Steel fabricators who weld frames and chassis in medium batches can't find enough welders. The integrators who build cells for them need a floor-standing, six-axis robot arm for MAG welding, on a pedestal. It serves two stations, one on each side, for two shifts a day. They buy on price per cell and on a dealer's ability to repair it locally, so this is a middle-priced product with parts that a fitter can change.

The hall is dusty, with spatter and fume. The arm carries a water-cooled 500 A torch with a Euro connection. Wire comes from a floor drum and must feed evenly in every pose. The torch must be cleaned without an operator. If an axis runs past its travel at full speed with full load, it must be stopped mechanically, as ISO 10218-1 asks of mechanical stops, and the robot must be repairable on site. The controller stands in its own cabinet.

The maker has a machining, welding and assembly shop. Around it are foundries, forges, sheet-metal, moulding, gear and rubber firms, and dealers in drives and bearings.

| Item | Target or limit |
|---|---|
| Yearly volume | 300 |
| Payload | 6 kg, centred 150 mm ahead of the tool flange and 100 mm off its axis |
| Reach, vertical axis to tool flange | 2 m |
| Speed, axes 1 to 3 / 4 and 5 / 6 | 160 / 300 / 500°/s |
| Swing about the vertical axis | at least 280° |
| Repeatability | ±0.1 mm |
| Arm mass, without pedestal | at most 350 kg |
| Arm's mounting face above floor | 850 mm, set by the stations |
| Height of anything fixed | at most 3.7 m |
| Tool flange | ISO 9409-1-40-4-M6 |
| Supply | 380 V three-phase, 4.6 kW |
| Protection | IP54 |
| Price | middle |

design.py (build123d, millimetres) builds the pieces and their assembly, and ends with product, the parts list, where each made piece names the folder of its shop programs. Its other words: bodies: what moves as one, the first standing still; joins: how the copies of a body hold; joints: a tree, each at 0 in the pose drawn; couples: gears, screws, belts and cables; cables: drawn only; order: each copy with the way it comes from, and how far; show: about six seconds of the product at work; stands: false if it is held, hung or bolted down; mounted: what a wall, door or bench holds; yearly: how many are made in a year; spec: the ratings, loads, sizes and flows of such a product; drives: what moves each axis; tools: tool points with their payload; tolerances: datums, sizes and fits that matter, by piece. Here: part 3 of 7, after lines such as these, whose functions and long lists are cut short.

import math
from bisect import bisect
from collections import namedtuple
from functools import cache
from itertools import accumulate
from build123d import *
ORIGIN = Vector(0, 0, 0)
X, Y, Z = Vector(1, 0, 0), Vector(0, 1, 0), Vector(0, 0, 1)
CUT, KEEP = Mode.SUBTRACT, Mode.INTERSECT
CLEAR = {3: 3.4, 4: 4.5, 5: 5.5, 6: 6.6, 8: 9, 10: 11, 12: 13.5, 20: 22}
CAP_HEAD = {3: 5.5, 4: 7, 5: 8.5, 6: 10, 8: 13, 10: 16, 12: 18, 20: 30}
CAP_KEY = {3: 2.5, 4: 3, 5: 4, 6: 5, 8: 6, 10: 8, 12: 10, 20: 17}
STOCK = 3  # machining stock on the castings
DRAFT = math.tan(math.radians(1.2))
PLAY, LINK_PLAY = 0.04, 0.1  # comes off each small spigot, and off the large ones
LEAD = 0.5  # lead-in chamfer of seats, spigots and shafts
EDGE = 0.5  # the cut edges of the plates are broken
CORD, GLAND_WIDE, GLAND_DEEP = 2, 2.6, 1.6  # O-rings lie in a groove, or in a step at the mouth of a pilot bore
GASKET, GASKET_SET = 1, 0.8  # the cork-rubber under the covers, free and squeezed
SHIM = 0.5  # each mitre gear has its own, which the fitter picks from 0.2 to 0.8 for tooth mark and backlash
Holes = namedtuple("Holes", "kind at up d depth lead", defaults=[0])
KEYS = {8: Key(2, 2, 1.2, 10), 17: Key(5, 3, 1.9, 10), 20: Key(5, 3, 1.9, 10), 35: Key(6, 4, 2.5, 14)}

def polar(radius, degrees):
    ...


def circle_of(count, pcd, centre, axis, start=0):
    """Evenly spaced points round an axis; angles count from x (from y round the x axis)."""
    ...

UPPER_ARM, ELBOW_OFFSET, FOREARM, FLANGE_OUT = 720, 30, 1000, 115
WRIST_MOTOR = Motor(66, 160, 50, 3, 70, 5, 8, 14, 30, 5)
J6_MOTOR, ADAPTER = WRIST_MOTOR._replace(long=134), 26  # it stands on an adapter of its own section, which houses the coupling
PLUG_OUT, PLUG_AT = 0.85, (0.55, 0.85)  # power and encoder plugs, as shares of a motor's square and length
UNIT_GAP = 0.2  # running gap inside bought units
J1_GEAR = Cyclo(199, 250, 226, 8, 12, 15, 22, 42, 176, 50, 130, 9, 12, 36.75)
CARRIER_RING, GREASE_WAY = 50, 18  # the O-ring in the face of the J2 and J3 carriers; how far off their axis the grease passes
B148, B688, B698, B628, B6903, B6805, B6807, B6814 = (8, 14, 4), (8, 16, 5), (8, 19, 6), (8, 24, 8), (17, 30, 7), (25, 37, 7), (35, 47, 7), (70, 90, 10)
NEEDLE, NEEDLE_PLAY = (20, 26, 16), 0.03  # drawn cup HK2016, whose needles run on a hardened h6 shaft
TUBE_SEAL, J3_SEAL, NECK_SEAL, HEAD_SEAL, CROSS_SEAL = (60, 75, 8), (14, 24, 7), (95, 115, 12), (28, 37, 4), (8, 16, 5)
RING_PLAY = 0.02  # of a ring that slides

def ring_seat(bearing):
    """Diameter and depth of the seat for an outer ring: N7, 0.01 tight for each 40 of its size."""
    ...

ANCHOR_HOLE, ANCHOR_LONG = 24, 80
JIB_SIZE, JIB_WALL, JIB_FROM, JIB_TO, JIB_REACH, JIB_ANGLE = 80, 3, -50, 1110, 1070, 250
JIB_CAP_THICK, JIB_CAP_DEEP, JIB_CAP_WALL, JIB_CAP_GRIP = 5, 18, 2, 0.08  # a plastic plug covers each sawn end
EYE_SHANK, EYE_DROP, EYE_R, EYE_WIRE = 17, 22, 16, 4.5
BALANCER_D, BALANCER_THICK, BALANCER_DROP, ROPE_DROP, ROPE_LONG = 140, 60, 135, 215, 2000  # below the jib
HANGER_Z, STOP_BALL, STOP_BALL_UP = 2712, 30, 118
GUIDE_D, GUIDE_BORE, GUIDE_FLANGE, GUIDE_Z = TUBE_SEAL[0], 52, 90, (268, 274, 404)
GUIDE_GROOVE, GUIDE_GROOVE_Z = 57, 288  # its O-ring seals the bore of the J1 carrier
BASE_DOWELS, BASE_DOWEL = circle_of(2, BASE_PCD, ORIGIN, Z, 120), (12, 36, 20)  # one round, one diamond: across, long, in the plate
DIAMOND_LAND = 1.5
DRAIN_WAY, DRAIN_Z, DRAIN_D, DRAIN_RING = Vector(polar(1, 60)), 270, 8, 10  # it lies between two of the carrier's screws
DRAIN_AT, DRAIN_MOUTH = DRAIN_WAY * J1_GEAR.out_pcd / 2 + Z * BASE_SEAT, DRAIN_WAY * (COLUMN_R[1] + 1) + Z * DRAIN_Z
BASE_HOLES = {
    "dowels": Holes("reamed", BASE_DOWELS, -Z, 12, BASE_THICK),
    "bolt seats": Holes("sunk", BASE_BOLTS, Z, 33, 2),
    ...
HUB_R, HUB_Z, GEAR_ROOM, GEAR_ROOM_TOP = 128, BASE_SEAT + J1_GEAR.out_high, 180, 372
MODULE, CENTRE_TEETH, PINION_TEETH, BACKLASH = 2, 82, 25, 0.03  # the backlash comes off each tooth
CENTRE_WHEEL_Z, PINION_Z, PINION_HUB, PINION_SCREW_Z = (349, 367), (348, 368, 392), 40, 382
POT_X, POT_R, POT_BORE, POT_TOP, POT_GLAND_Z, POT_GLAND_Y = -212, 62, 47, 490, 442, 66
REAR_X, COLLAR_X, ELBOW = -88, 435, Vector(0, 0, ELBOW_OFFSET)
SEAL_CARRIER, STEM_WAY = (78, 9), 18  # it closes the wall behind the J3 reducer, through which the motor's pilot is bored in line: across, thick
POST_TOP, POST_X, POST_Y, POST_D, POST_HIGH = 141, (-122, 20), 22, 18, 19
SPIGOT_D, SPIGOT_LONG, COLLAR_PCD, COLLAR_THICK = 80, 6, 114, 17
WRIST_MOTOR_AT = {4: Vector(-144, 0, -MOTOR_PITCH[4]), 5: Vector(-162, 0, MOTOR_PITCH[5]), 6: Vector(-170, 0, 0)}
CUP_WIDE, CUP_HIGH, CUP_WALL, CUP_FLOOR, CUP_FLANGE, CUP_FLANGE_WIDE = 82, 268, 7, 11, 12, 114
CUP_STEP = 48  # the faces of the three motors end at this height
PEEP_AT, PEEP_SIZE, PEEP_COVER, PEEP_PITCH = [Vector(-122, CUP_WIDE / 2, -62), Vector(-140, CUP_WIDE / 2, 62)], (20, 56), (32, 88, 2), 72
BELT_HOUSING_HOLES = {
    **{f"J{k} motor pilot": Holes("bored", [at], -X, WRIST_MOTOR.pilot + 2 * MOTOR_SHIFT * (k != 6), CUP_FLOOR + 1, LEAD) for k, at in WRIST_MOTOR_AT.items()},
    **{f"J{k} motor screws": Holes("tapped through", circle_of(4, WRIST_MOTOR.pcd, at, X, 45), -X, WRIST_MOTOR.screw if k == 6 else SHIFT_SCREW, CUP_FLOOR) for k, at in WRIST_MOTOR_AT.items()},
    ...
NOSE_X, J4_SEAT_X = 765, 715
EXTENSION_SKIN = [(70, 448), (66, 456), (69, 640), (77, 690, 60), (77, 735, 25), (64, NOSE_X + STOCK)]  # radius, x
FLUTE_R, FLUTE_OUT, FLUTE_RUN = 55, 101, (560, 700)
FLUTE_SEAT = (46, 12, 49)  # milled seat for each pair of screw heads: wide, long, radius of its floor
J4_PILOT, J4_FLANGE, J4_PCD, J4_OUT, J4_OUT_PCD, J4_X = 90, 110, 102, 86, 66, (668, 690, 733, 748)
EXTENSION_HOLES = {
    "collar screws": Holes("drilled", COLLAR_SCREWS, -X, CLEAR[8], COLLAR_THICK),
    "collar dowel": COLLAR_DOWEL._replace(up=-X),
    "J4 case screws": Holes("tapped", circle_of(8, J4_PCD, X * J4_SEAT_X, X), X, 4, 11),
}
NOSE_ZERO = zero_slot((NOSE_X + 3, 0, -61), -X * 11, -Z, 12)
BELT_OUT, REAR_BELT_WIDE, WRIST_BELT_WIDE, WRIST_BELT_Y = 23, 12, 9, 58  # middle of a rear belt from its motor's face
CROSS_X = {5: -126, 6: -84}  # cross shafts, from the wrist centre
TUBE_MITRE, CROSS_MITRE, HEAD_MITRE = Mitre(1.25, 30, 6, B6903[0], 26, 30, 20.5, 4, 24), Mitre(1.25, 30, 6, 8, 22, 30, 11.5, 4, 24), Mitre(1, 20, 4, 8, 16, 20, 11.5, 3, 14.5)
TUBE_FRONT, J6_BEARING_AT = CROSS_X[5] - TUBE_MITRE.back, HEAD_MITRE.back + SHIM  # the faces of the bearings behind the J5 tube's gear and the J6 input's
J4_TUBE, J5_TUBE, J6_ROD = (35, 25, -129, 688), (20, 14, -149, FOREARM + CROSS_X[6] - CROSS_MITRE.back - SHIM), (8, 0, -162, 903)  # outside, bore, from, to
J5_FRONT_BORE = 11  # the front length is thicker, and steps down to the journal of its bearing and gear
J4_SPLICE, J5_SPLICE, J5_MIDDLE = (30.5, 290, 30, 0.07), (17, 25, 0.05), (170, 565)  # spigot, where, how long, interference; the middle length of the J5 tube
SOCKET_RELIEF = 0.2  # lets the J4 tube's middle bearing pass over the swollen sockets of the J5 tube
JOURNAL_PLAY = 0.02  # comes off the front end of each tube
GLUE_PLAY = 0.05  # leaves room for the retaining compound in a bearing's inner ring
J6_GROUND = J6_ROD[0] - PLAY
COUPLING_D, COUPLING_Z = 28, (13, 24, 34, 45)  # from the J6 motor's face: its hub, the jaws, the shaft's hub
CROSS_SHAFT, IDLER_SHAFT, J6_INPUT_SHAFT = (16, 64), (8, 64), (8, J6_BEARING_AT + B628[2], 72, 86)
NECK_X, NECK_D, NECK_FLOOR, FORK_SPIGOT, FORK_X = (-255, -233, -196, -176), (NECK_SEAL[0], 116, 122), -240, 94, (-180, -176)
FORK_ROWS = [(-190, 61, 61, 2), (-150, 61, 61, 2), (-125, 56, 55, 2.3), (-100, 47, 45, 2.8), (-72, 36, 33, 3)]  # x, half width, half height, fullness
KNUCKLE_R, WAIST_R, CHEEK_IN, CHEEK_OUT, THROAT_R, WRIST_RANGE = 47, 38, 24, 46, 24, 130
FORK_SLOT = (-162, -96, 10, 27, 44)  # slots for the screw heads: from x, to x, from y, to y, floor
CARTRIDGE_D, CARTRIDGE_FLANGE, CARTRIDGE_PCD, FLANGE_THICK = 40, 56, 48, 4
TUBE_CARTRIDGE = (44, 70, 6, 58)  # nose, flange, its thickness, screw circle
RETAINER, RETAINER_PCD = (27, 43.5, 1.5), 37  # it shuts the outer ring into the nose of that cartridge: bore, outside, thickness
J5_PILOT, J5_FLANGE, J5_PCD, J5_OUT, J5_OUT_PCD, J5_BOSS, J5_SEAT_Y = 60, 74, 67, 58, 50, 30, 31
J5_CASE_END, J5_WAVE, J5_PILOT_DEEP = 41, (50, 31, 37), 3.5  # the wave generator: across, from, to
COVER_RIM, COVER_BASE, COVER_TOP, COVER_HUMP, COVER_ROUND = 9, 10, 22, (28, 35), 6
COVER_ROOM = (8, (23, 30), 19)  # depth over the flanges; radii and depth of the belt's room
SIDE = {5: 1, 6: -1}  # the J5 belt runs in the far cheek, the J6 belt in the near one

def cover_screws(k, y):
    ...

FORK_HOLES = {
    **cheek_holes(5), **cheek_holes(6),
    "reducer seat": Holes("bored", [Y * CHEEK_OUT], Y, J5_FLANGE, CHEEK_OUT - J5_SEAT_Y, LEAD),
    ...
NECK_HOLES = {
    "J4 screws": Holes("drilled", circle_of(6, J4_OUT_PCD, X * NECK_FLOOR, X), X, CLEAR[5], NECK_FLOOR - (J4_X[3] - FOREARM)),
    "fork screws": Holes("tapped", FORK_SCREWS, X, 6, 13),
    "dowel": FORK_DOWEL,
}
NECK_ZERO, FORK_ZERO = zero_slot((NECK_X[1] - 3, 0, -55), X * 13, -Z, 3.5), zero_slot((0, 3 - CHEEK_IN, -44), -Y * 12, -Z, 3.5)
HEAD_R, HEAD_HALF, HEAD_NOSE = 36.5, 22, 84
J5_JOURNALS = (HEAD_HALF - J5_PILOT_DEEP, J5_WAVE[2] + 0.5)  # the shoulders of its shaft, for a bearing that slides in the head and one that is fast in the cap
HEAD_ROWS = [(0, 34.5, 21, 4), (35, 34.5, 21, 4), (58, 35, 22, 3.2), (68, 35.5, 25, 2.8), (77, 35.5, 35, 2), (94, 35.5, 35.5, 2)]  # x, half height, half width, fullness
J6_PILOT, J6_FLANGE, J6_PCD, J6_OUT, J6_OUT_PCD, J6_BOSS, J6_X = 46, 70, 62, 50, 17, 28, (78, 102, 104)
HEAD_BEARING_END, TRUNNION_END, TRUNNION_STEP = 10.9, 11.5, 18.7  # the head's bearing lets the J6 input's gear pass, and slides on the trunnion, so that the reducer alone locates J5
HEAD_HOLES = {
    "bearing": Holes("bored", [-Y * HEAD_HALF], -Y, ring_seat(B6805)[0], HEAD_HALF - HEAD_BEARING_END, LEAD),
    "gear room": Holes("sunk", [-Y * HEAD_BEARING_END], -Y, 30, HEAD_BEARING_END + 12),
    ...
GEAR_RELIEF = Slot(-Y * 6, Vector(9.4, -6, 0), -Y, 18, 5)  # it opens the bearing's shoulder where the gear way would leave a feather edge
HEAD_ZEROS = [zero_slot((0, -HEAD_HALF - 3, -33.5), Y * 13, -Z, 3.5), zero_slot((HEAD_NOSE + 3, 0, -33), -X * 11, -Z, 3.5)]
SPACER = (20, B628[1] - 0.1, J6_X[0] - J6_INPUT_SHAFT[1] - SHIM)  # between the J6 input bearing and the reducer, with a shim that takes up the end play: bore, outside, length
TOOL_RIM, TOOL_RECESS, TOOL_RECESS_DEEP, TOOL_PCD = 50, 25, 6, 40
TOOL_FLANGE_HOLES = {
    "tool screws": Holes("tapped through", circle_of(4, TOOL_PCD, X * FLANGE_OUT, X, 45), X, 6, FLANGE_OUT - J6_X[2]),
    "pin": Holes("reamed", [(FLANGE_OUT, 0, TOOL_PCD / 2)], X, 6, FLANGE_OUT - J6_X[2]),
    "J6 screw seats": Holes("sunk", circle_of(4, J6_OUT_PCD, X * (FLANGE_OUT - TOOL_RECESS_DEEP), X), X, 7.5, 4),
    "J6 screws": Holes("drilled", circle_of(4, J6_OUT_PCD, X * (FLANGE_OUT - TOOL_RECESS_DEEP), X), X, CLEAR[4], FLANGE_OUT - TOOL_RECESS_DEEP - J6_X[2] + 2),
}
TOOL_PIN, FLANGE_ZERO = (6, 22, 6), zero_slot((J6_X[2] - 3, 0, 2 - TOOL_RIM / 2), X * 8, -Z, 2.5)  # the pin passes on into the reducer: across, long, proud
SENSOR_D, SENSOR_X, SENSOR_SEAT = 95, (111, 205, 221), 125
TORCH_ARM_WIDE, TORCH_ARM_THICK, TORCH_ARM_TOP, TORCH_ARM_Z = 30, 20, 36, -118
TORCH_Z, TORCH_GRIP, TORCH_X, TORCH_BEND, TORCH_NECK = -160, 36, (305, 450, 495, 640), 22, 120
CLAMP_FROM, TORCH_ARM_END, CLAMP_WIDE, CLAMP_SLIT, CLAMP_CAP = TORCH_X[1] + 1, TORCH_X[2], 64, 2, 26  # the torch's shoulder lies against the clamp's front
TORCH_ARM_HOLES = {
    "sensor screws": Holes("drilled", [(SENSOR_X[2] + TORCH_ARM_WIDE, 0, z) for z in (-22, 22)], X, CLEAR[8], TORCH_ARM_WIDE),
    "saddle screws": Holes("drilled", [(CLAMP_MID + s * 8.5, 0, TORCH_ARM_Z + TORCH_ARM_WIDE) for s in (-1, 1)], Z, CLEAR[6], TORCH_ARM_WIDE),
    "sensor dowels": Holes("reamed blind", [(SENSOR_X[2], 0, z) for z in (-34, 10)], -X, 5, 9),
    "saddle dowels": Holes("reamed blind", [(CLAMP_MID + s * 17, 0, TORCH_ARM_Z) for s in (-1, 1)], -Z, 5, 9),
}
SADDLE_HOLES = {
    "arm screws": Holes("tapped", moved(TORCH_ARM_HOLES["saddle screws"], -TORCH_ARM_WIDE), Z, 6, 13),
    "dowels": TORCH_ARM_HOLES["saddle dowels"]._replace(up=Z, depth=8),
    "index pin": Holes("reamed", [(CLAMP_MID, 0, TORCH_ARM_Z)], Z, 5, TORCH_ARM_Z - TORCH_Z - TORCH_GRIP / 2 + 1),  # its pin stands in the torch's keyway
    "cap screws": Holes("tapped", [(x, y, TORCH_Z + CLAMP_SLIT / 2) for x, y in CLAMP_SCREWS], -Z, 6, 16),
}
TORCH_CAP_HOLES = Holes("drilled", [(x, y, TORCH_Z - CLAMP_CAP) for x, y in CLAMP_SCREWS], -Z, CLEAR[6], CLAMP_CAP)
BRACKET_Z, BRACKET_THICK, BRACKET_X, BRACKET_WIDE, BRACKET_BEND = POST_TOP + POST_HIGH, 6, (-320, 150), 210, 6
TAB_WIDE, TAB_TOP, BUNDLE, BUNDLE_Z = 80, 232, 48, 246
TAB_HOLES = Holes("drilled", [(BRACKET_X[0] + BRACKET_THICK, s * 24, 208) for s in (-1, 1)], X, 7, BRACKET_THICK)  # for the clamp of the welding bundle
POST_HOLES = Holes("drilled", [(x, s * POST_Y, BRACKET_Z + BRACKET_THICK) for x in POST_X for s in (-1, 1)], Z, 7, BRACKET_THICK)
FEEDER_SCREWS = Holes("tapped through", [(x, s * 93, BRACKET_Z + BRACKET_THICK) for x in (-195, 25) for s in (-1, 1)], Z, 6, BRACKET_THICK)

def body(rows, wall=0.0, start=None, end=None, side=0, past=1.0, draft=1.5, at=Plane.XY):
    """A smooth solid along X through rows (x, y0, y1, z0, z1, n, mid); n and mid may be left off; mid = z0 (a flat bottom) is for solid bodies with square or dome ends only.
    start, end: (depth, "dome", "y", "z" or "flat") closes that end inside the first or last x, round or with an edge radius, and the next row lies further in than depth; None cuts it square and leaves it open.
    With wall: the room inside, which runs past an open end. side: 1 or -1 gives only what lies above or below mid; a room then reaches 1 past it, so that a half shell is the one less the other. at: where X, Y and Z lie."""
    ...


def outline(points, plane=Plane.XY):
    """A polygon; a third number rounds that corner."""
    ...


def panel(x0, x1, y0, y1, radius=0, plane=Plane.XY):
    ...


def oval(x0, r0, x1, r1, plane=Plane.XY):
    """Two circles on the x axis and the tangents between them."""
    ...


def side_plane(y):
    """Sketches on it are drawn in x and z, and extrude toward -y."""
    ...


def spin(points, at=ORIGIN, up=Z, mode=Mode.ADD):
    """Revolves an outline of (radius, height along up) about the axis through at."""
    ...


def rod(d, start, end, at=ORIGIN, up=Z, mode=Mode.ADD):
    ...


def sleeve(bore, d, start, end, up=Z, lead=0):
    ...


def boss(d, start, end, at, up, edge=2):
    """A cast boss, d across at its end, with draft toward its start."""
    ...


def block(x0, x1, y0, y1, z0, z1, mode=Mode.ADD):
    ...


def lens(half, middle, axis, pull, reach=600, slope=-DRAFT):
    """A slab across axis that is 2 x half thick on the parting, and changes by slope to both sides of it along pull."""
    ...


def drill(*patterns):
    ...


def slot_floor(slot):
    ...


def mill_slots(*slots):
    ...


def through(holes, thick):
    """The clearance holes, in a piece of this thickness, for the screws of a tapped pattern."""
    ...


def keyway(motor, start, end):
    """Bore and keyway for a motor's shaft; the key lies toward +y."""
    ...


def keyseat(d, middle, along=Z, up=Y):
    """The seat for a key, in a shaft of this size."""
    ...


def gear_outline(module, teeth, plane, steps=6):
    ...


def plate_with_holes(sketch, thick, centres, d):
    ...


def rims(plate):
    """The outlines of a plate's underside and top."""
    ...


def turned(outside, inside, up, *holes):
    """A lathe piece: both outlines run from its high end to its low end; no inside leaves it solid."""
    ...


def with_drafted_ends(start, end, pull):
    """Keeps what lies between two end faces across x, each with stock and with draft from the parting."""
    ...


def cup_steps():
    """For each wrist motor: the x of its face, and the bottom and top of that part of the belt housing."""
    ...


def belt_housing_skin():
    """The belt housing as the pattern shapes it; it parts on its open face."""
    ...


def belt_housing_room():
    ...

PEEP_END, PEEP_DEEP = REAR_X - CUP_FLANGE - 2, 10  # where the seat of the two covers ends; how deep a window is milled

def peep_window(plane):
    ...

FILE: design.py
def make_belt_housing():
    high = CUP_HIGH / 2
    with BuildPart() as housing:
        add(belt_housing_skin())
        add(belt_housing_room(), mode=CUT)
        block(REAR_X, REAR_X + 10, -70, 70, -160, 160, CUT)
        for (x, _, _), (bottom, top) in zip(cup_steps(), ((-150, -CUP_STEP), (CUP_STEP, 150), (-CUP_STEP, CUP_STEP))):
            block(x - 10, x, -60, 60, bottom, top, CUT)
        block(POST_X[0] - 20, REAR_X, -45, 45, POST_TOP, 160, CUT)
        block(-180, PEEP_END, CUP_WIDE / 2, 60, -high, high, CUT)
        for p in PEEP_AT:
            extrude(peep_window(Plane(p - Y * PEEP_DEEP, x_dir=X, z_dir=Y)), PEEP_DEEP, mode=CUT)
        drill(*BELT_HOUSING_HOLES.values())
    return housing.part


def window_plate(thick):
    wide, tall, _ = PEEP_COVER
    return plate_with_holes(panel(-wide / 2, wide / 2, -tall / 2, tall / 2, 8), thick, [(0, s * PEEP_PITCH / 2) for s in (-1, 1)], CLEAR[4])


def make_window_cover():
    return window_plate(PEEP_COVER[2])


def make_window_gasket():
    with BuildPart() as gasket:
        add(window_plate(GASKET))
        extrude(peep_window(Plane.XY), GASKET, mode=CUT)
    return gasket.part


ADAPTER_HOLES = {
    "motor pilot": Holes("bored", [ORIGIN], -Z, WRIST_MOTOR.pilot, WRIST_MOTOR.pilot_high + 1, LEAD),
    "coupling room": Holes("sunk", [Z * (WRIST_MOTOR.pilot_high + 1)], -Z, COUPLING_D + 8, ADAPTER),
    "screws": Holes("drilled", circle_of(4, WRIST_MOTOR.pcd, ORIGIN, Z, 45), -Z, CLEAR[WRIST_MOTOR.screw], ADAPTER),
}


def adapter_outline(z):
    half = WRIST_MOTOR.square / 2
    return panel(-half, half, -half, half, 4, Plane.XY.offset(z))


def make_motor_adapter():
    with BuildPart() as adapter:
        extrude(adapter_outline(0), ADAPTER)
        sleeve(0, WRIST_MOTOR.pilot - PLAY, ADAPTER - 1, ADAPTER + WRIST_MOTOR.pilot_high, lead=LEAD)
        drill(*ADAPTER_HOLES.values())
    return adapter.part


FLUTE_ANGLES = (45, 135, 225, 315)
SPIGOT_X = COLLAR_X - SPIGOT_LONG
NOSE_BORE = [(NECK_SEAL[1] / 2 + LEAD, NOSE_X), (NECK_SEAL[1] / 2, NOSE_X - LEAD), (NECK_SEAL[1] / 2, NOSE_X - 13), (J4_FLANGE / 2 + 1, NOSE_X - 13), (J4_FLANGE / 2 + 1, J4_SEAT_X),
             (J4_PILOT / 2 + LEAD, J4_SEAT_X), (J4_PILOT / 2, J4_SEAT_X - LEAD), (J4_PILOT / 2, J4_X[1])]
SPIGOT = [((SPIGOT_D - LINK_PLAY) / 2 - LEAD, SPIGOT_X), ((SPIGOT_D - LINK_PLAY) / 2, SPIGOT_X + LEAD), ((SPIGOT_D - LINK_PLAY) / 2, COLLAR_X), (75, COLLAR_X)]


@cache
def extension_skin():
    """The extension as the pattern shapes it, with four flutes for its screws; it parts on y = 0."""
    with BuildPart() as skin:
        spin([(0, SPIGOT_X - 10), (SPIGOT_D / 2 + STOCK, SPIGOT_X - 10), (SPIGOT_D / 2 + STOCK, COLLAR_X - 4), (EXTENSION_SKIN[0][0], COLLAR_X - 2), *EXTENSION_SKIN, (62, NOSE_X + 8), (0, NOSE_X + 8)], up=X)
        start = COLLAR_X + COLLAR_THICK + 1.5
        for angle in FLUTE_ANGLES:
            spin([(0, start - 2), (FLUTE_R, start + 1.5), (FLUTE_R, FLUTE_RUN[0], 200), (FLUTE_R - 34, FLUTE_RUN[1]), (0, FLUTE_RUN[1])], (0, *polar(FLUTE_OUT, angle)), X, CUT)
        with_drafted_ends(SPIGOT_X, NOSE_X, Y)
    return skin.part


@cache
def extension_room():
    with BuildPart() as room:
        wide, pilot = J4_FLANGE / 2 + 1 - STOCK, J4_PILOT / 2 - STOCK
        spin([(0, SPIGOT_X - 5), (34, SPIGOT_X - 5), (34, COLLAR_X + 10), (38, COLLAR_X + 25), (38, 570), (58, 668, 10), (58, 690, 4), (pilot, 697), (pilot, J4_SEAT_X + STOCK),
              (wide, J4_SEAT_X + STOCK), (wide, NOSE_X + 5), (0, NOSE_X + 5)], up=X)
    return room.part


def flute_seat(angle):
    """The outline of one milled screw seat, on its floor."""
    wide, long, floor = FLUTE_SEAT
    out = Vector(0, *polar(1, angle))
    return panel(COLLAR_X + COLLAR_THICK, COLLAR_X + COLLAR_THICK + long, -wide / 2, wide / 2, 4.5, Plane(out * floor, x_dir=X, z_dir=out))


def make_extension():
    with BuildPart() as extension:
        add(extension_skin())
        add(extension_room(), mode=CUT)
        spin([(0, SPIGOT_X), *SPIGOT, (75, SPIGOT_X - 20), (0, SPIGOT_X - 20)], up=X, mode=CUT)
        spin([(0, NOSE_X + 20), (80, NOSE_X + 20), (80, NOSE_X), *NOSE_BORE, (0, J4_X[1])], up=X, mode=CUT)
        for angle in FLUTE_ANGLES:
            extrude(flute_seat(angle), 30, mode=CUT)
        drill(*EXTENSION_HOLES.values())
        mill_slots(NOSE_ZERO)
    return extension.part


# ---------------------------------------------------------------- shafts of the wrist drive


def stepped(*steps):
    """A shaft's outline from its high end down: (diameter, from, to) for each step, with a lead-in at both ends."""
    points = [p for d, start, end in steps for p in ((d / 2, start), (d / 2, end))]
    (r0, top), (r1, bottom) = points[0], points[-1]
    return [(r0 - LEAD, top), (r0, top - LEAD), *points[1:-1], (r1, bottom + LEAD), (r1 - LEAD, bottom)]


def seats(bore, top, bottom, high=(), low=(), stock=0):
    """A bore's outline from its high end down, with seats (diameter, depth) one behind the other at either end, each with a lead-in. stock: what is left in them, a side, for grinding."""

    def end(steps, at, way):
        points = []
        for d, deep in steps:
            points += [(d / 2 + 0.3, at), (d / 2 - stock, at + way * (0.3 + stock)), (d / 2 - stock, at + way * deep)]
            at += way * deep
        return [*points, (bore / 2, at)]

    return end(high, top, -1) + end(low, bottom, 1)[::-1]


Shaft = namedtuple("Shaft", "outside inside d keys")  # keys: the middles of its keyseats, on the +y side
J4_BELT_X, J5_BELT_X = (WRIST_MOTOR_AT[k].X + BELT_OUT for k in (4, 5))
J4_SOCKET_SCREW_X, J6_HUB_SCREW_X = J4_X[0] + 10, J6_INPUT_SHAFT[2] + 3
WRIST_KEY_Y = WRIST_BELT_Y - 1
J4_MIDDLE_BEARING = J4_SPLICE[1] + J4_SPLICE[2] + 0.5
J6_BEARINGS = (J5_TUBE[2], J5_MIDDLE[0] + J5_SPLICE[1], J5_MIDDLE[1] - J5_SPLICE[1] - B688[2], J5_TUBE[3] - B148[2])
J5_BEARINGS = {"J5 rear tube": J4_TUBE[2], "J5 middle tube": J4_MIDDLE_BEARING}  # where each runs in a needle bearing, in which it is free to slide
J5_SHOULDER = FOREARM + TUBE_FRONT - B6903[2]
J5_SOCKET = [J5_SPLICE[:2], ring_seat(B688)]  # at both ends of the middle length; ground after its track is hardened


def j4_tubes():
    (d, bore, start, end), (spigot, at, long, grip) = J4_TUBE, J4_SPLICE
    journal = REAR_X + B6807[2] + 3
    rear = stepped((spigot + grip, at + long, at), (d, at, journal + 2), (d - GLUE_PLAY, journal, start))
    front = stepped((d - JOURNAL_PLAY, end, end - 24), (d, end - 26, at))
    return {"J4 rear tube": Shaft(rear, seats(bore, at + long, start, low=[ring_seat(NEEDLE)]), d, [J4_BELT_X + 1]),
            "J4 front tube": Shaft(front, seats(bore, end, at, low=[(spigot, J4_MIDDLE_BEARING - at), ring_seat(NEEDLE)]), d, [J4_SOCKET_SCREW_X])}


def j5_tubes():
    (d, bore, start, end), (spigot, long, grip), (rear, front) = J5_TUBE, J5_SPLICE, J5_MIDDLE
    bearing, relief, zone = ring_seat(B688), d - SOCKET_RELIEF, long + B688[2]
    return {"J5 rear tube": Shaft(stepped((spigot + grip, rear + long - 0.5, rear), (d, rear, start)), seats(bore, rear + long - 0.5, start, low=[bearing]), d, [J5_BELT_X + 2]),
            "J5 middle tube": Shaft(stepped((relief, front, front - zone), (d, front - zone - 2, rear + zone + 2), (relief, rear + zone, rear)), seats(bore, front, rear, J5_SOCKET, J5_SOCKET), d, []),
            "J5 front tube": Shaft(stepped((TUBE_MITRE.bore - JOURNAL_PLAY, end, J5_SHOULDER), (d, J5_SHOULDER, front), (spigot + grip, front, front - long + 0.5)),
                                   seats(J5_FRONT_BORE, end, front - long + 0.5, [ring_seat(B148)]), TUBE_MITRE.bore, [FOREARM + CROSS_X[5] - TUBE_MITRE.screw_at + 1])}


SHAFTS = {
    **j4_tubes(), **j5_tubes(),
    "J6 shaft": Shaft(stepped((J6_GROUND, J6_ROD[3], J6_ROD[2])), [], 8, [FOREARM + CROSS_X[6] - CROSS_MITRE.screw_at]),
    "Cross shaft": Shaft(stepped((8, *CROSS_SHAFT[::-1])), [], 8, [CROSS_MITRE.screw_at, WRIST_KEY_Y]),
    "Idler shaft": Shaft(stepped((8, *IDLER_SHAFT[::-1])), [], 8, [HEAD_MITRE.screw_at, WRIST_KEY_Y]),
    "J6 input shaft": Shaft(stepped((8, J6_INPUT_SHAFT[3], J6_INPUT_SHAFT[2]), (12, J6_INPUT_SHAFT[2], J6_INPUT_SHAFT[1]), (8 - GLUE_PLAY, J6_INPUT_SHAFT[1], J6_INPUT_SHAFT[0])), [], 8,
                            [HEAD_MITRE.screw_at, J6_HUB_SCREW_X + 2.5]),
}


def keyseats(name):
    return [keyseat(SHAFTS[name].d, middle) for middle in SHAFTS[name].keys]

def shaft(name):
    with BuildPart() as piece:
        add(turned(SHAFTS[name].outside, SHAFTS[name].inside, Z))
        mill_slots(*keyseats(name))
    return piece.part


def make_j4_rear_tube():
    return shaft("J4 rear tube")


def make_j4_front_tube():
    return shaft("J4 front tube")


def make_j5_rear_tube():
    return shaft("J5 rear tube")


def make_j5_middle_tube():
    return shaft("J5 middle tube")


def make_j5_front_tube():
    return shaft("J5 front tube")


def make_j6_shaft():
    return shaft("J6 shaft")


def make_cross_shaft():
    return shaft("Cross shaft")


def make_idler_shaft():
    return shaft("Idler shaft")


def make_j6_input_shaft():
    return shaft("J6 input shaft")


def bush(bore, d, long):
    return stepped((d, long, 0)), [(bore / 2, long), (bore / 2, 0)]


BUSHES = {"Bearing spacer": bush(*SPACER), "Feeder post": bush(CLEAR[6], POST_D, POST_HIGH),
          "J3 seal carrier": (stepped((SEAL_CARRIER[0] - GLUE_PLAY, SEAL_CARRIER[1], 0)), seats(STEM_WAY, SEAL_CARRIER[1], 0, [J3_SEAL[1:]]))}


def make_j3_seal_carrier():
    return turned(*BUSHES["J3 seal carrier"], Z)


def make_bearing_spacer():
    return turned(*BUSHES["Bearing spacer"], Z)


def make_feeder_post():
    return turned(*BUSHES["Feeder post"], Z)


# ---------------------------------------------------------------- wrist
J4_FACE = J4_X[3] - FOREARM
NECK_OUTSIDE = [(NECK_D[2] / 2 - LEAD, NECK_X[3]), (NECK_D[2] / 2, NECK_X[3] - LEAD), (NECK_D[2] / 2, NECK_X[2] + 2), (NECK_D[1] / 2, NECK_X[2] - 1), (NECK_D[1] / 2, NECK_X[1] + 2),
                (NECK_D[1] / 2 - 2, NECK_X[1]), (NECK_D[0] / 2, NECK_X[1]), (NECK_D[0] / 2, NECK_X[0] + 2), (NECK_D[0] / 2 - 1, NECK_X[0])]
NECK_INSIDE = [(FORK_SPIGOT / 2 + GLAND_WIDE, NECK_X[3]), (FORK_SPIGOT / 2 + GLAND_WIDE, NECK_X[3] - GLAND_DEEP), (FORK_SPIGOT / 2, NECK_X[3] - GLAND_DEEP), (FORK_SPIGOT / 2, NECK_X[1] + 12),
               (40, NECK_X[1] + 5), (40, NECK_FLOOR), (15, NECK_FLOOR), (15, J4_FACE), (J4_OUT / 2, J4_FACE), (J4_OUT / 2, NECK_X[0] + LEAD), (J4_OUT / 2 + LEAD, NECK_X[0])]


def make_wrist_neck():
    with BuildPart() as neck:
        add(turned(NECK_OUTSIDE, NECK_INSIDE, X, *NECK_HOLES.values()))
        mill_slots(NECK_ZERO)
    return neck.part


def cheek_outline(tail, y, grow=0):
    """The knuckle, and the waist that runs back round the cross shaft at x = tail."""
    with BuildSketch(side_plane(y)) as sketch:
        add(oval(tail, WAIST_R + grow, 0, WAIST_R + grow))
        Circle(KNUCKLE_R + grow)
        fillet(sketch.vertices().filter_by(lambda v: -KNUCKLE_R < v.X < -1), 40 - grow)
    return sketch.sketch


@cache
def fork_skin():
    """The fork as the pattern shapes it; it parts on z = 0."""
    wide = CHEEK_OUT + STOCK
    with BuildPart() as cheeks:
        extrude(cheek_outline(CROSS_X[5], wide + 2), 2 * wide + 4)
        add(lens(wide, ORIGIN, Y, Z, 200), mode=KEEP)
    with BuildPart() as slot:  # the head swings in it, down to a throat that clears it at both ends of J5
        dx, dz = polar(THROAT_R, WRIST_RANGE - 90)
        bx, bz = polar(70, WRIST_RANGE)
        apex, x = CROSS_X[6] + THROAT_R**2 / dx, CROSS_X[6] + dx
        extrude(outline([(apex, 0, THROAT_R), (x + bx, dz + bz), (60, dz + bz), (60, -dz - bz), (x + bx, -dz - bz)], side_plane(40)), 80, dir=-Y)
        add(lens(CHEEK_IN, ORIGIN, Y, Z, 200, DRAFT), mode=KEEP)
    with BuildPart() as skin:
        add(body([(x, -y, y, -z, z, full, 0) for x, y, z, full in FORK_ROWS]))
        add(cheeks.part)
        add(slot.part, mode=CUT)
        with_drafted_ends(FORK_X[0], 100, Z)
    return skin.part


@cache
def fork_room():
    with BuildPart() as room:
        rod(TUBE_CARTRIDGE[0] - 2 * STOCK, FORK_X[0] - 5, CROSS_X[6] - 11, up=X)
        for k in (5, 6):
            rod(CARTRIDGE_D - 2 * STOCK, 12, 64, X * CROSS_X[k], Y * SIDE[k])
    return room.part


def fork_slots(side):
    x0, x1, y0, y1, floor = FORK_SLOT
    return [panel(x0, x1, s * y0, s * y1, 3.2, Plane(Z * side * floor, x_dir=X, z_dir=Z * side)) for s in (-1, 1)]


def make_wrist_fork():
    with BuildPart() as fork:
        add(fork_skin())
        add(fork_room(), mode=CUT)
        spigot = (FORK_SPIGOT - LINK_PLAY) / 2
        spin([(0, FORK_X[0]), (spigot - LEAD, FORK_X[0]), (spigot, FORK_X[0] + LEAD), (spigot, FORK_X[1]), (70, FORK_X[1]), (70, -200), (0, -200)], up=X, mode=CUT)
        for k in (5, 6):
            extrude(cheek_seat(k), 25, dir=Y * SIDE[k], mode=CUT)
        for side in (-1, 1):
            for slot in fork_slots(side):
                extrude(slot, 25, mode=CUT)
        drill(*FORK_HOLES.values())
        mill_slots(FORK_ZERO)
    return fork.part


def cheek_seat(k):
    """The milled face for a belt cover: round at its tail, open to the front."""
    return oval(CROSS_X[k], WAIST_R + 1, 0, KNUCKLE_R + 8, side_plane(SIDE[k] * CHEEK_OUT))


def cover_hump(k):
    return oval(CROSS_X[k], COVER_HUMP[0], 0, COVER_HUMP[1], side_plane(-COVER_BASE))


def cover_rooms(k):
    return [(cheek_outline(CROSS_X[k], 0, -COVER_RIM), COVER_ROOM[0]), (oval(CROSS_X[k], COVER_ROOM[1][0], 0, COVER_ROOM[1][1], side_plane(0)), COVER_ROOM[2])]


def cover_holes(k):
    tops = cover_screws(k, -COVER_BASE)
    return [Holes("sunk", tops, -Y, 6, 3.5), Holes("drilled", tops, -Y, CLEAR[3], COVER_BASE)]


def belt_cover(k):
    """Its rim lies on y = 0, and its hump stands toward -y."""
    with BuildPart() as cover:
        extrude(cheek_outline(CROSS_X[k], 0), COVER_BASE)
        extrude(cover_hump(k), COVER_TOP - COVER_BASE)
        fillet(cover.edges().group_by(Axis.Y)[0], COVER_ROUND)
        for room, deep in cover_rooms(k):
            extrude(room, deep, mode=CUT)
        drill(*cover_holes(k))
    return cover.part


def cover_gasket(k):
    """It lies on z = 0."""
    with BuildPart() as gasket:
        with BuildSketch():
            add(Plane.XZ.to_local_coords(cheek_outline(CROSS_X[k], 0)))
            add(Plane.XZ.to_local_coords(cheek_outline(CROSS_X[k], 0, -COVER_RIM)), mode=CUT)
        extrude(amount=GASKET)
        drill(Holes("drilled", [(p.X, p.Z, GASKET) for p in cover_screws(k, 0)], Z, CLEAR[3], GASKET))
    return gasket.part


def make_j5_cover_gasket():
    return cover_gasket(5)


def make_j6_cover_gasket():
    return cover_gasket(6)


def make_j5_belt_cover():
    return belt_cover(5)


def make_j6_belt_cover():
    return belt_cover(6)


# Bearing housings, along z
Housing = namedtuple("Housing", "outside inside holes")
FLANGE_TOP = CHEEK_OUT + FLANGE_THICK
CROSS_SEAL_AT = FLANGE_TOP - B698[2] - 1.5  # a lip seal between the two bearings of each short shaft keeps the grease from the belts
TUBE_BACK = FORK_X[0] - TUBE_CARTRIDGE[2]
FLANGE_SEAT, TUBE_SEAT = CHEEK_OUT + SHIM, FORK_X[0] - SHIM  # the flanges lie on their shims
CAP_SEAL_AT = FLANGE_TOP - 0.5
RETAINER_SCREWS = Holes("tapped", circle_of(3, RETAINER_PCD, Z * TUBE_FRONT, Z, 90), Z, 3, 8)
HOUSINGS = {
    "Cross cartridge": Housing(stepped((CARTRIDGE_FLANGE, FLANGE_TOP, FLANGE_SEAT), (CARTRIDGE_D - PLAY, FLANGE_SEAT, CROSS_MITRE.back)),
                               seats(CROSS_SEAL[1], FLANGE_TOP, CROSS_MITRE.back, [ring_seat(B698)], [ring_seat(B698)]),
                               Holes("drilled", circle_of(2, CARTRIDGE_PCD, Z * FLANGE_TOP, Z, 90), Z, CLEAR[3], FLANGE_TOP - FLANGE_SEAT)),
    "Trunnion": Housing(stepped((J5_FLANGE, FLANGE_TOP, FLANGE_SEAT), (J5_PILOT - PLAY, FLANGE_SEAT, CHEEK_IN + 1), (HEAD_SEAL[0], CHEEK_IN + 1, TRUNNION_STEP),
                                (B6805[0] - RING_PLAY, TRUNNION_STEP - 0.5, TRUNNION_END)),
                        seats(CROSS_SEAL[1], FLANGE_TOP, TRUNNION_END, [ring_seat(B698)], [(ring_seat(B698)[0], HEAD_MITRE.back + B698[2] - TRUNNION_END)]),
                        Holes("drilled", circle_of(6, J5_PCD, Z * FLANGE_TOP, Z, 30), Z, CLEAR[3], FLANGE_TOP - FLANGE_SEAT)),
    "Tube cartridge": Housing(stepped((TUBE_CARTRIDGE[0] - PLAY, TUBE_FRONT, TUBE_SEAT), (TUBE_CARTRIDGE[1], TUBE_SEAT, TUBE_BACK)),
                              seats(RETAINER[0], TUBE_FRONT, TUBE_BACK, [ring_seat(B6903)]),
                              Holes("drilled", circle_of(3, TUBE_CARTRIDGE[3], Z * TUBE_BACK, Z, 90), -Z, CLEAR[4], TUBE_SEAT - TUBE_BACK)),
    "J5 input cap": Housing(stepped((J5_FLANGE - RING_PLAY, FLANGE_TOP, J5_CASE_END), (CARTRIDGE_D, J5_CASE_END, J5_JOURNALS[1])),
                            seats(CROSS_SEAL[1] - 1, FLANGE_TOP, J5_JOURNALS[1], [(CROSS_SEAL[1], FLANGE_TOP - CAP_SEAL_AT + CROSS_SEAL[2])], [ring_seat(B698)]),
                            Holes("drilled", circle_of(6, J5_PCD, Z * FLANGE_TOP, Z, 30), Z, CLEAR[3], FLANGE_TOP - J5_CASE_END)),
}


def housing(name, *more):
    outside, inside, holes = HOUSINGS[name]
    return turned(outside, inside, Z, holes, *more)


def flat_ring(bore, d, thick, holes):
    with BuildPart() as piece:
        sleeve(bore, d, 0, thick)
        drill(Holes("drilled", [(p.X, p.Y, thick) for p in holes.at], Z, holes.d, thick))
    return piece.part


def make_cross_shim():
    return flat_ring(CARTRIDGE_D + LEAD, CARTRIDGE_FLANGE, SHIM, HOUSINGS["Cross cartridge"].holes)


def make_trunnion_shim():
    return flat_ring(J5_PILOT + LEAD, J5_FLANGE, SHIM, HOUSINGS["Trunnion"].holes)


def make_tube_shim():
    return flat_ring(TUBE_CARTRIDGE[0] + LEAD, TUBE_CARTRIDGE[1], SHIM, HOUSINGS["Tube cartridge"].holes)


def make_bearing_retainer():
    return flat_ring(*RETAINER, through(RETAINER_SCREWS, RETAINER[2]))


def make_j5_input_cap():
    return housing("J5 input cap")


def make_cross_cartridge():
    return housing("Cross cartridge")


def make_trunnion():
    return housing("Trunnion")


def make_tube_cartridge():
    return housing("Tube cartridge", RETAINER_SCREWS)


@cache
def head_skin():
    """The wrist head as the pattern shapes it; it parts on y = 0."""
    raw = HEAD_HALF + 2
    with BuildPart() as skin:
        add(body([(x, -z, z, -y, y, full, 0) for x, z, y, full in HEAD_ROWS], at=Plane.XZ))
        spin([(0, -raw), (HEAD_R - 0.6, -raw, 2), (HEAD_R, 0), (HEAD_R - 0.6, raw, 2), (0, raw)], up=Y)
        with_drafted_ends(-100, HEAD_NOSE - 1, Y)
    return skin.part


def make_wrist_head():
    with BuildPart() as head:
        add(head_skin())
        for s in (-1, 1):
            rod(2 * HEAD_R + 2, HEAD_HALF, HEAD_HALF + 5, up=Y * s, mode=CUT)
        rod(90, HEAD_NOSE, HEAD_NOSE + 10, up=X, mode=CUT)
        drill(*HEAD_HOLES.values())
        mill_slots(GEAR_RELIEF, *HEAD_ZEROS)
    return head.part


TOOL_FLANGE_OUTSIDE = stepped((TOOL_RIM - 0.02, FLANGE_OUT, J6_X[2]), (J6_BOSS - PLAY, J6_X[2], J6_X[2] - 2))
TOOL_FLANGE_INSIDE = [(TOOL_RECESS / 2 + LEAD, FLANGE_OUT), (TOOL_RECESS / 2, FLANGE_OUT - LEAD), (TOOL_RECESS / 2, FLANGE_OUT - TOOL_RECESS_DEEP), (4, FLANGE_OUT - TOOL_RECESS_DEEP), (4, J6_X[2] - 2)]


def make_tool_flange():
    with BuildPart() as flange:
        add(turned(TOOL_FLANGE_OUTSIDE, TOOL_FLANGE_INSIDE, X, *TOOL_FLANGE_HOLES.values()))
        mill_slots(FLANGE_ZERO)
    return flange.part


# ---------------------------------------------------------------- torch holder and feeder bracket


def torch_arm_outline(y):
    x, z, w = SENSOR_X[2], TORCH_ARM_Z, TORCH_ARM_WIDE
    return outline([(x, TORCH_ARM_TOP), (x, z, w + 12), (TORCH_ARM_END, z), (TORCH_ARM_END, z + w, 3), (x + w, z + w, 12), (x + w, TORCH_ARM_TOP, 3)], side_plane(y))


def make_torch_arm():
    with BuildPart() as arm:
        extrude(torch_arm_outline(TORCH_ARM_THICK / 2), TORCH_ARM_THICK, dir=-Y)
        drill(*TORCH_ARM_HOLES.values())
    return arm.part


def clamp_outline(side, x):
    """The saddle (side 1) or the cap (side -1) of the torch clamp, seen along the torch."""
    split, back, half = TORCH_Z + side * CLAMP_SLIT / 2, TORCH_ARM_Z if side > 0 else TORCH_Z - CLAMP_CAP, CLAMP_WIDE / 2
    corner = 12 if side > 0 else 1.5
    with BuildSketch(Plane.YZ.offset(x)) as sketch:
        add(outline([(-half, split), (half, split), (half, back, corner), (-half, back, corner)]))
        with Locations((0, TORCH_Z)):
            Circle(TORCH_GRIP / 2, mode=CUT)
    return sketch.sketch


def make_torch_saddle():
    with BuildPart() as saddle:
        extrude(clamp_outline(1, CLAMP_FROM), TORCH_ARM_END - CLAMP_FROM, dir=X)
        drill(*SADDLE_HOLES.values())
    return saddle.part


def make_torch_cap():
    with BuildPart() as cap:
        extrude(clamp_outline(-1, CLAMP_FROM), TORCH_ARM_END - CLAMP_FROM, dir=X)
        drill(TORCH_CAP_HOLES)
    return cap.part


TAB_ROOT = BRACKET_X[0] + BRACKET_THICK + BRACKET_BEND  # where the bend of the cable saddle ends
BRACKET_DRESSED, TAB_FOOT = TAB_ROOT + 16, BRACKET_Z + BRACKET_THICK + BRACKET_BEND + 1  # the broken edges run out here, clear of the bend


def bracket_plan(start):
    """The flat of the feeder bracket, from x = start forward."""
    half, tab = BRACKET_WIDE / 2, TAB_WIDE / 2
    edge = [(start, tab), (-280, tab, 20), (-225, half, 20), (60, half, 20), (BRACKET_X[1], tab, 15)]
    return [(p[0], -p[1], *p[2:]) for p in edge] + edge[::-1]


def bracket_deck():
    with BuildPart() as deck:
        extrude(outline(bracket_plan(BRACKET_DRESSED), Plane.XY.offset(BRACKET_Z)), BRACKET_THICK)
        chamfer([edge for rim in rims(deck.part) for edge in rim.edges().sort_by(Axis.X)[1:]], EDGE)
    return deck.part


def bracket_saddle():
    """The upright that carries the welding bundle, with the edges of its outer face broken."""
    with BuildPart() as saddle:
        block(BRACKET_X[0], BRACKET_X[0] + BRACKET_THICK, -TAB_WIDE / 2, TAB_WIDE / 2, TAB_FOOT, TAB_TOP)
        rod(BUNDLE + 2, BRACKET_X[0] - 1, TAB_ROOT, Z * BUNDLE_Z, X, CUT)
        chamfer(saddle.faces().sort_by(Axis.X)[0].edges().sort_by(Axis.Z)[1:], EDGE)
    return saddle.part


def make_feeder_bracket():
    x, z, t = BRACKET_X[0], BRACKET_Z, BRACKET_THICK
    with BuildPart() as bracket:
        add(bracket_deck())
        bend = [(BRACKET_DRESSED, z), (BRACKET_DRESSED, z + t), (x + t, z + t, BRACKET_BEND), (x + t, TAB_FOOT), (x, TAB_FOOT), (x, z, BRACKET_BEND + t)]
        extrude(outline(bend, side_plane(TAB_WIDE / 2)), TAB_WIDE, dir=-Y)
        add(bracket_saddle())
        drill(POST_HOLES, FEEDER_SCREWS, TAB_HOLES)
    return bracket.part


# ---------------------------------------------------------------- standard parts


def socket_recess(across, top, deep):
    with BuildSketch(Plane.XY.offset(top)) as sketch:
        RegularPolygon(across / 2, 6, major_radius=False)
    extrude(sketch.sketch, -deep, mode=CUT)


def shank(d, long):
    tip = min(0.12 * d, 0.6)
    return [(0, -long), (d / 2 - tip, -long), (d / 2, tip - long), (d / 2, 0)]


@cache
def cap_screw(d, long):
    with BuildPart() as screw:
        spin([*shank(d, long), (CAP_HEAD[d] / 2, 0), (CAP_HEAD[d] / 2, 0.9 * d), (CAP_HEAD[d] / 2 - 0.1 * d, d), (0, d)])
        socket_recess(CAP_KEY[d], d, 0.55 * d)
    return screw.part


@cache
def button_screw(long):
    """M6."""
    with BuildPart() as screw:
        spin([*shank(6, long), (5.25, 0), (5.25, 0.5), (4.75, 1.3), (3.7, 2.5), (2.4, 3.3), (0, 3.3)])
        socket_recess(4, 3.3, 2)
    return screw.part


@cache
def set_screw(d, long):
    with BuildPart() as screw:
        spin([*shank(d, long), (0, 0)])
        socket_recess(d / 2, 0, 0.39 * long)
    return screw.part


@cache
def dowel(d, long):
    with BuildPart() as pin:
        spin([(0, 0), (0.4 * d, 0), (d / 2, 0.1 * d), (d / 2, long - 0.1 * d), (0.4 * d, long), (0, long)])
    return pin.part


def make_diamond_pin():
    """Its lands lie on the y axis; they leave the holes' distance 0.15 either way."""
    d, long, sunk = BASE_DOWEL
    half = DIAMOND_LAND / 2
    with BuildPart() as pin:
        add(dowel(d, long))
        spin([((d - PLAY) / 2, sunk), (d, sunk), (d, long), ((d - PLAY) / 2, long)], mode=CUT)
        for s in (-1, 1):
            extrude(outline([(s * half, -d / 2), (s * 0.4 * d, 0), (s * half, d / 2), (s * d, d / 2), (s * d, -d / 2)], Plane.XY.offset(sunk)), long, dir=Z, mode=CUT)
    return pin.part


@cache
def parallel_key(d):
    """It lies in its seat, at the middle of a shaft along z."""
    with BuildPart() as key:
        extrude(slot_floor(keyseat(d, 0)), KEYS[d].high, dir=Y)
    return key.part


@cache
def ring(bore, d, wide):
    with BuildPart() as piece:
        sleeve(bore, d, 0, wide)
    return piece.part


def hexagon(across, start, end):
    with BuildSketch(Plane.XY.offset(start)) as sketch:
        RegularPolygon(across / 2, 6, major_radius=False)
    extrude(sketch.sketch, end - start)


@cache
def nut(d, across, high):
    with BuildPart() as piece:
        hexagon(across, 0, high)
        rod(d, 0, high, mode=CUT)
    return piece.part


@cache
def anchor_rod():
    with BuildPart() as piece:
        spin([*shank(20, ANCHOR_LONG), (0, 0)])
    return piece.part


def race(size):
    return size[0] + 0.32 * (size[1] - size[0])


@cache
def inner_ring(size):
    bore, wide = size[0] / 2, size[2]
    return revolved([(bore, 0.3), (bore + 0.3, 0), (race(size) / 2, 0), (race(size) / 2, wide), (bore + 0.3, wide), (bore, wide - 0.3)], Z)


@cache
def outer_ring(size):
    with BuildPart() as piece:
        sleeve(race(size) + 0.5, size[1], 0, size[2], lead=0.3)
    return piece.part


def make_needle_bearing():
    bore, d, wide = NEEDLE
    with BuildPart() as piece:
        sleeve(bore + NEEDLE_PLAY, d, 0, wide, lead=LEAD)
    return piece.part


@cache
def lip_seal(size):
    bore, d, wide = size[0] / 2, size[1] / 2, size[2]
    with BuildPart() as seal:
        spin([(bore, wide - 2), (bore + 1, 0), (d, 0), (d, wide), (d - 1.5, wide), (d - 1.5, 1.5), (bore + 2, 1.5), (bore + 2, wide - 1), (bore, wide - 1)])
    return seal.part


@cache
def o_ring(bore):
    with BuildPart() as piece:
        Torus((bore + CORD) / 2, CORD / 2)
    return piece.part


Spacer = namedtuple("Spacer", "d across stud deep")
POST, LOOM_POST, BOARD_SPACER = Spacer(6, 10, 10, 14), Spacer(5, 8, 8, 14), Spacer(3, 5.5, 4, 6)


def post_thread(kind, long):
    return Holes("tapped through", [Z * long], Z, kind.d, kind.deep)


def hexagon_post(kind, long):
    with BuildPart() as post:
        hexagon(kind.across, 0, long)
        rod(kind.d, -kind.stud, 0)
        drill(post_thread(kind, long))
    return post.part


def make_jib_cap():
    half, inner = JIB_SIZE / 2, (JIB_SIZE + JIB_CAP_GRIP) / 2 - JIB_WALL
    room = inner - JIB_CAP_WALL
    with BuildPart() as cap:
        extrude(panel(-half, half, -half, half, JIB_WALL + 1), JIB_CAP_THICK)
        fillet(cap.edges().group_by(Axis.Z)[-1], JIB_WALL)
        extrude(panel(-inner, inner, -inner, inner, 1), -JIB_CAP_DEEP)
        extrude(panel(-room, room, -room, room, 1), -JIB_CAP_DEEP, mode=CUT)
    return cap.part


def make_eye_bolt():
    with BuildPart() as bolt:
        rod(10, 0, EYE_SHANK)
        rod(20, -7, 0)
        with Locations(Plane(-Z * EYE_DROP, z_dir=Y)):
            Torus(EYE_R, EYE_WIRE)
    return bolt.part


def make_balancer():
    """A spring balancer, which hangs by its hook in the eye bolt."""
    hook, wire = 9, 3
    centre = EYE_WIRE + wire - EYE_DROP - EYE_R - hook
    with BuildPart() as balancer:
        with Locations(Plane(Z * centre, z_dir=X)):
            Torus(hook, wire)
        block(-20, 20, -20, 20, centre - 20, centre, CUT)
        rod(2 * wire, -BALANCER_DROP, centre, Y * hook)
        sleeve_at = Plane(-Z * BALANCER_DROP, z_dir=X)
        add(sleeve_at * revolved([(0, -BALANCER_THICK / 2), (BALANCER_D / 2, -BALANCER_THICK / 2, 14), (BALANCER_D / 2, BALANCER_THICK / 2, 14), (0, BALANCER_THICK / 2)], Z))
        rod(24, -ROPE_DROP, -BALANCER_DROP)
    return balancer.part


def make_bundle_hanger():
    """A saddle round the bundle, which runs along x, on the rope's snap hook and stop ball."""
    with BuildPart() as hanger:
        sleeve(BUNDLE + 1, BUNDLE + 9, -20, 20, X, 1)
        rod(5, BUNDLE / 2 + 2, STOP_BALL_UP)
        rod(18, STOP_BALL_UP - 40, STOP_BALL_UP - 10)
        with Locations(Z * STOP_BALL_UP):
            Sphere(STOP_BALL / 2)
    return hanger.part


# ---------------------------------------------------------------- servomotors: the shaft points to +z, the plugs to +x


def motor_bays(m):
    """Diameter, front and back of the rotor, the brake and the encoder."""
    return [(share * m.square, -front * m.long, -back * m.long) for share, front, back in ((0.55, 0.14, 0.56), (0.7, 0.6, 0.74), (0.55, 0.8, 0.94))]


def motor_holes(m):
    return Holes("drilled", circle_of(4, m.pcd, -Z * m.flange, Z, 45), -Z, CLEAR[m.screw], m.flange)


def motor_plugs(m):
    return [Vector(PLUG_OUT * m.square, 0, -share * m.long) for share in PLUG_AT]


@cache
def motor_case(m):
    half, tail = m.square / 2, -0.78 * m.long
    with BuildPart() as case:
        extrude(panel(-half, half, -half, half, m.square / 16), -m.flange)
        extrude(panel(-half, half, -half, half, 1, Plane.XY.offset(-m.flange)), tail + m.flange)
        extrude(panel(1 - half, half - 1, 1 - half, half - 1, m.square / 10, Plane.XY.offset(tail)), -m.long - tail)
        chamfer(case.edges().group_by(Axis.Z)[0], m.square / 30)
        if m.cap:
            boss(m.cap[0], m.long, m.long + m.cap[1], ORIGIN, -Z, 5)
        corner = polar(m.pcd / 2, 45)[0] - CAP_HEAD[m.screw] / 2 - 1.5
        for sx in (-1, 1):
            for sy in (-1, 1):
                extrude(panel(sx * corner, sx * m.square, sy * corner, sy * m.square, m.screw * 0.8, Plane.XY.offset(-m.flange)), -m.long, mode=CUT)
        sleeve(0, m.pilot, -1, m.pilot_high, lead=LEAD)
        for plug, share in zip(motor_plugs(m), (0.26, 0.2)):
            size = share * m.square
            block(half - 2, half + size / 3, -0.65 * size, 0.65 * size, plug.Z - 0.65 * size, plug.Z + 0.65 * size)
            rod(size, half, plug.X, Z * plug.Z, X)
        (drum, front, back), *others = motor_bays(m)
        rod(drum + 1, front + UNIT_GAP, back - UNIT_GAP, mode=CUT)
        for d, front, back in others:
            rod(d, front, back, mode=CUT)
        rod(m.shaft + 0.1, others[-1][2], m.pilot_high, mode=CUT)
        if m.seal:
            rod(m.seal[1], m.pilot_high - m.seal[2], m.pilot_high, mode=CUT)
        drill(motor_holes(m))
    return case.part


@cache
def motor_rotor(m):
    bays = motor_bays(m)
    with BuildPart() as rotor:
        sleeve(0, m.shaft, bays[2][2] + 3, m.shaft_long, lead=LEAD)
        rod(*bays[0])
        block(-m.key / 2, m.key / 2, 0, m.shaft / 2 + 0.375 * m.key, 0.36 * m.shaft_long, m.shaft_long - 2)
    return rotor.part


@cache
def motor_bay(m, k):
    """The brake (1) or the encoder (2)."""
    with BuildPart() as piece:
        d, front, back = motor_bays(m)[k]
        sleeve(m.shaft + 2 * UNIT_GAP, d, back, front)
    return piece.part


# ---------------------------------------------------------------- reducers
J1_OUT_THREADS = Holes("tapped through", BASE_HOLES["carrier screws"].at, -Z, J1_GEAR.out_screw, 24)


def case_holes(g):
    return Holes("drilled", circle_of(g.count, g.pcd, Z * g.thick, Z, 180 / g.count), Z, CLEAR[g.screw], g.thick)


def carrier_threads(g):
    return Holes("tapped through", circle_of(g.out_count, g.out_pcd, Z * g.out_high, Z, 180 / g.out_count), Z, g.out_screw, 2 * g.out_screw + 2)


def cyclo_case(g):
    """The pin housing, with the outer races of the two main bearings; z = 0 is its flange's seat."""
    bore, pilot, race_r = g.out / 2 + UNIT_GAP / 2, g.pilot / 2, g.out / 2 - 4 + UNIT_GAP / 2
    with BuildPart() as case:
        spin([(bore, -g.rear), (pilot - 1, -g.rear), (pilot, 1 - g.rear), (pilot, 0), (g.flange / 2, 0), (g.flange / 2, g.thick), (pilot, g.thick), (pilot, g.front), (bore, g.front),
              (bore, g.thick - UNIT_GAP), (race_r, g.thick - UNIT_GAP), (race_r, UNIT_GAP), (bore, UNIT_GAP)])
        drill(case_holes(g))
    return case.part


def carrier_skin(g, rear):
    r = g.out / 2
    return [(r, rear), (r, 0), (r - 4, 0), (r - 4, g.thick), (r, g.thick), (r, g.out_high - LEAD), (r - LEAD, g.out_high)]


def cyclo_carrier(g, gear, motor_z):
    """The two halves of the carrier with the discs and cranks between them; the input gear enters from the rear."""
    rear, sleeve_r, stem_r = 3 - g.rear, gear.sleeve / 2 + 1, gear.stem / 2 + UNIT_GAP
    step, groove, floor = motor_z + gear.end + 2, CARRIER_RING / 2, g.out_high - GLAND_DEEP
    gland = [(groove + GLAND_WIDE, g.out_high), (groove + GLAND_WIDE, floor), (groove, floor), (groove, g.out_high)]
    mouth = [(stem_r, step), (sleeve_r, step), (sleeve_r, rear)] if step > rear else [(stem_r, rear)]
    with BuildPart() as carrier:
        spin([*carrier_skin(g, rear), *gland, (stem_r, g.out_high), *mouth])
        drill(carrier_threads(g), Holes("drilled", [(GREASE_WAY, 0, g.out_high)], Z, 8, g.out_high - rear))
    return carrier.part


def input_screw(m, gear):
    return Holes("tapped through", [(0, -gear.sleeve / 2, gear.start + 14)], -Y, 5, (gear.sleeve - m.shaft) / 2 + 1)


def input_gear(m, gear):
    with BuildPart() as piece:
        sleeve(0, gear.sleeve, gear.start, gear.end, lead=1)
        sleeve(0, gear.stem, gear.end - 2, gear.long, lead=1)
        keyway(m, gear.start, m.shaft_long + 0.5)
        drill(input_screw(m, gear))
    return piece.part

def make_j1_carrier():
    g = J1_GEAR
    with BuildPart() as carrier:
        hollow, seat, foot = B6814[0] / 2 + 1.5, 8 + UNIT_GAP, GUIDE_GROOVE / 2 + GLAND_DEEP
        spin([*carrier_skin(g, 1 - g.rear), (foot + 1, g.out_high), (foot, g.out_high - 3), (foot, seat), (hollow, seat), (hollow, 1 - g.rear)], Z * HUB_Z, -Z)
        drill(J1_OUT_THREADS, Holes("drilled", [DRAIN_AT], -Z, DRAIN_D, g.out_high + g.rear))  # the grease's way past the cranks and discs
    return carrier.part


def make_centre_gear():
    bore, hub, low, top = GUIDE_D / 2 + 1, (B6814[0] + 0.01) / 2, HUB_Z - 8, GEAR_ROOM_TOP + B6814[2]
    with BuildPart() as gear:
        extrude(gear_outline(MODULE, CENTRE_TEETH, Plane.XY.offset(CENTRE_WHEEL_Z[0]), 3), CENTRE_WHEEL_Z[1] - CENTRE_WHEEL_Z[0])
        spin([(0, low), (hub + 1.4, low), (hub + 1.4, CENTRE_WHEEL_Z[1]), (hub + 3, CENTRE_WHEEL_Z[1]), (hub + 3, GEAR_ROOM_TOP), (hub, GEAR_ROOM_TOP),
              (hub, top - LEAD), (hub - LEAD, top), (0, top)])
        rod(2 * bore, low, POT_TOP, mode=CUT)
    return gear.part
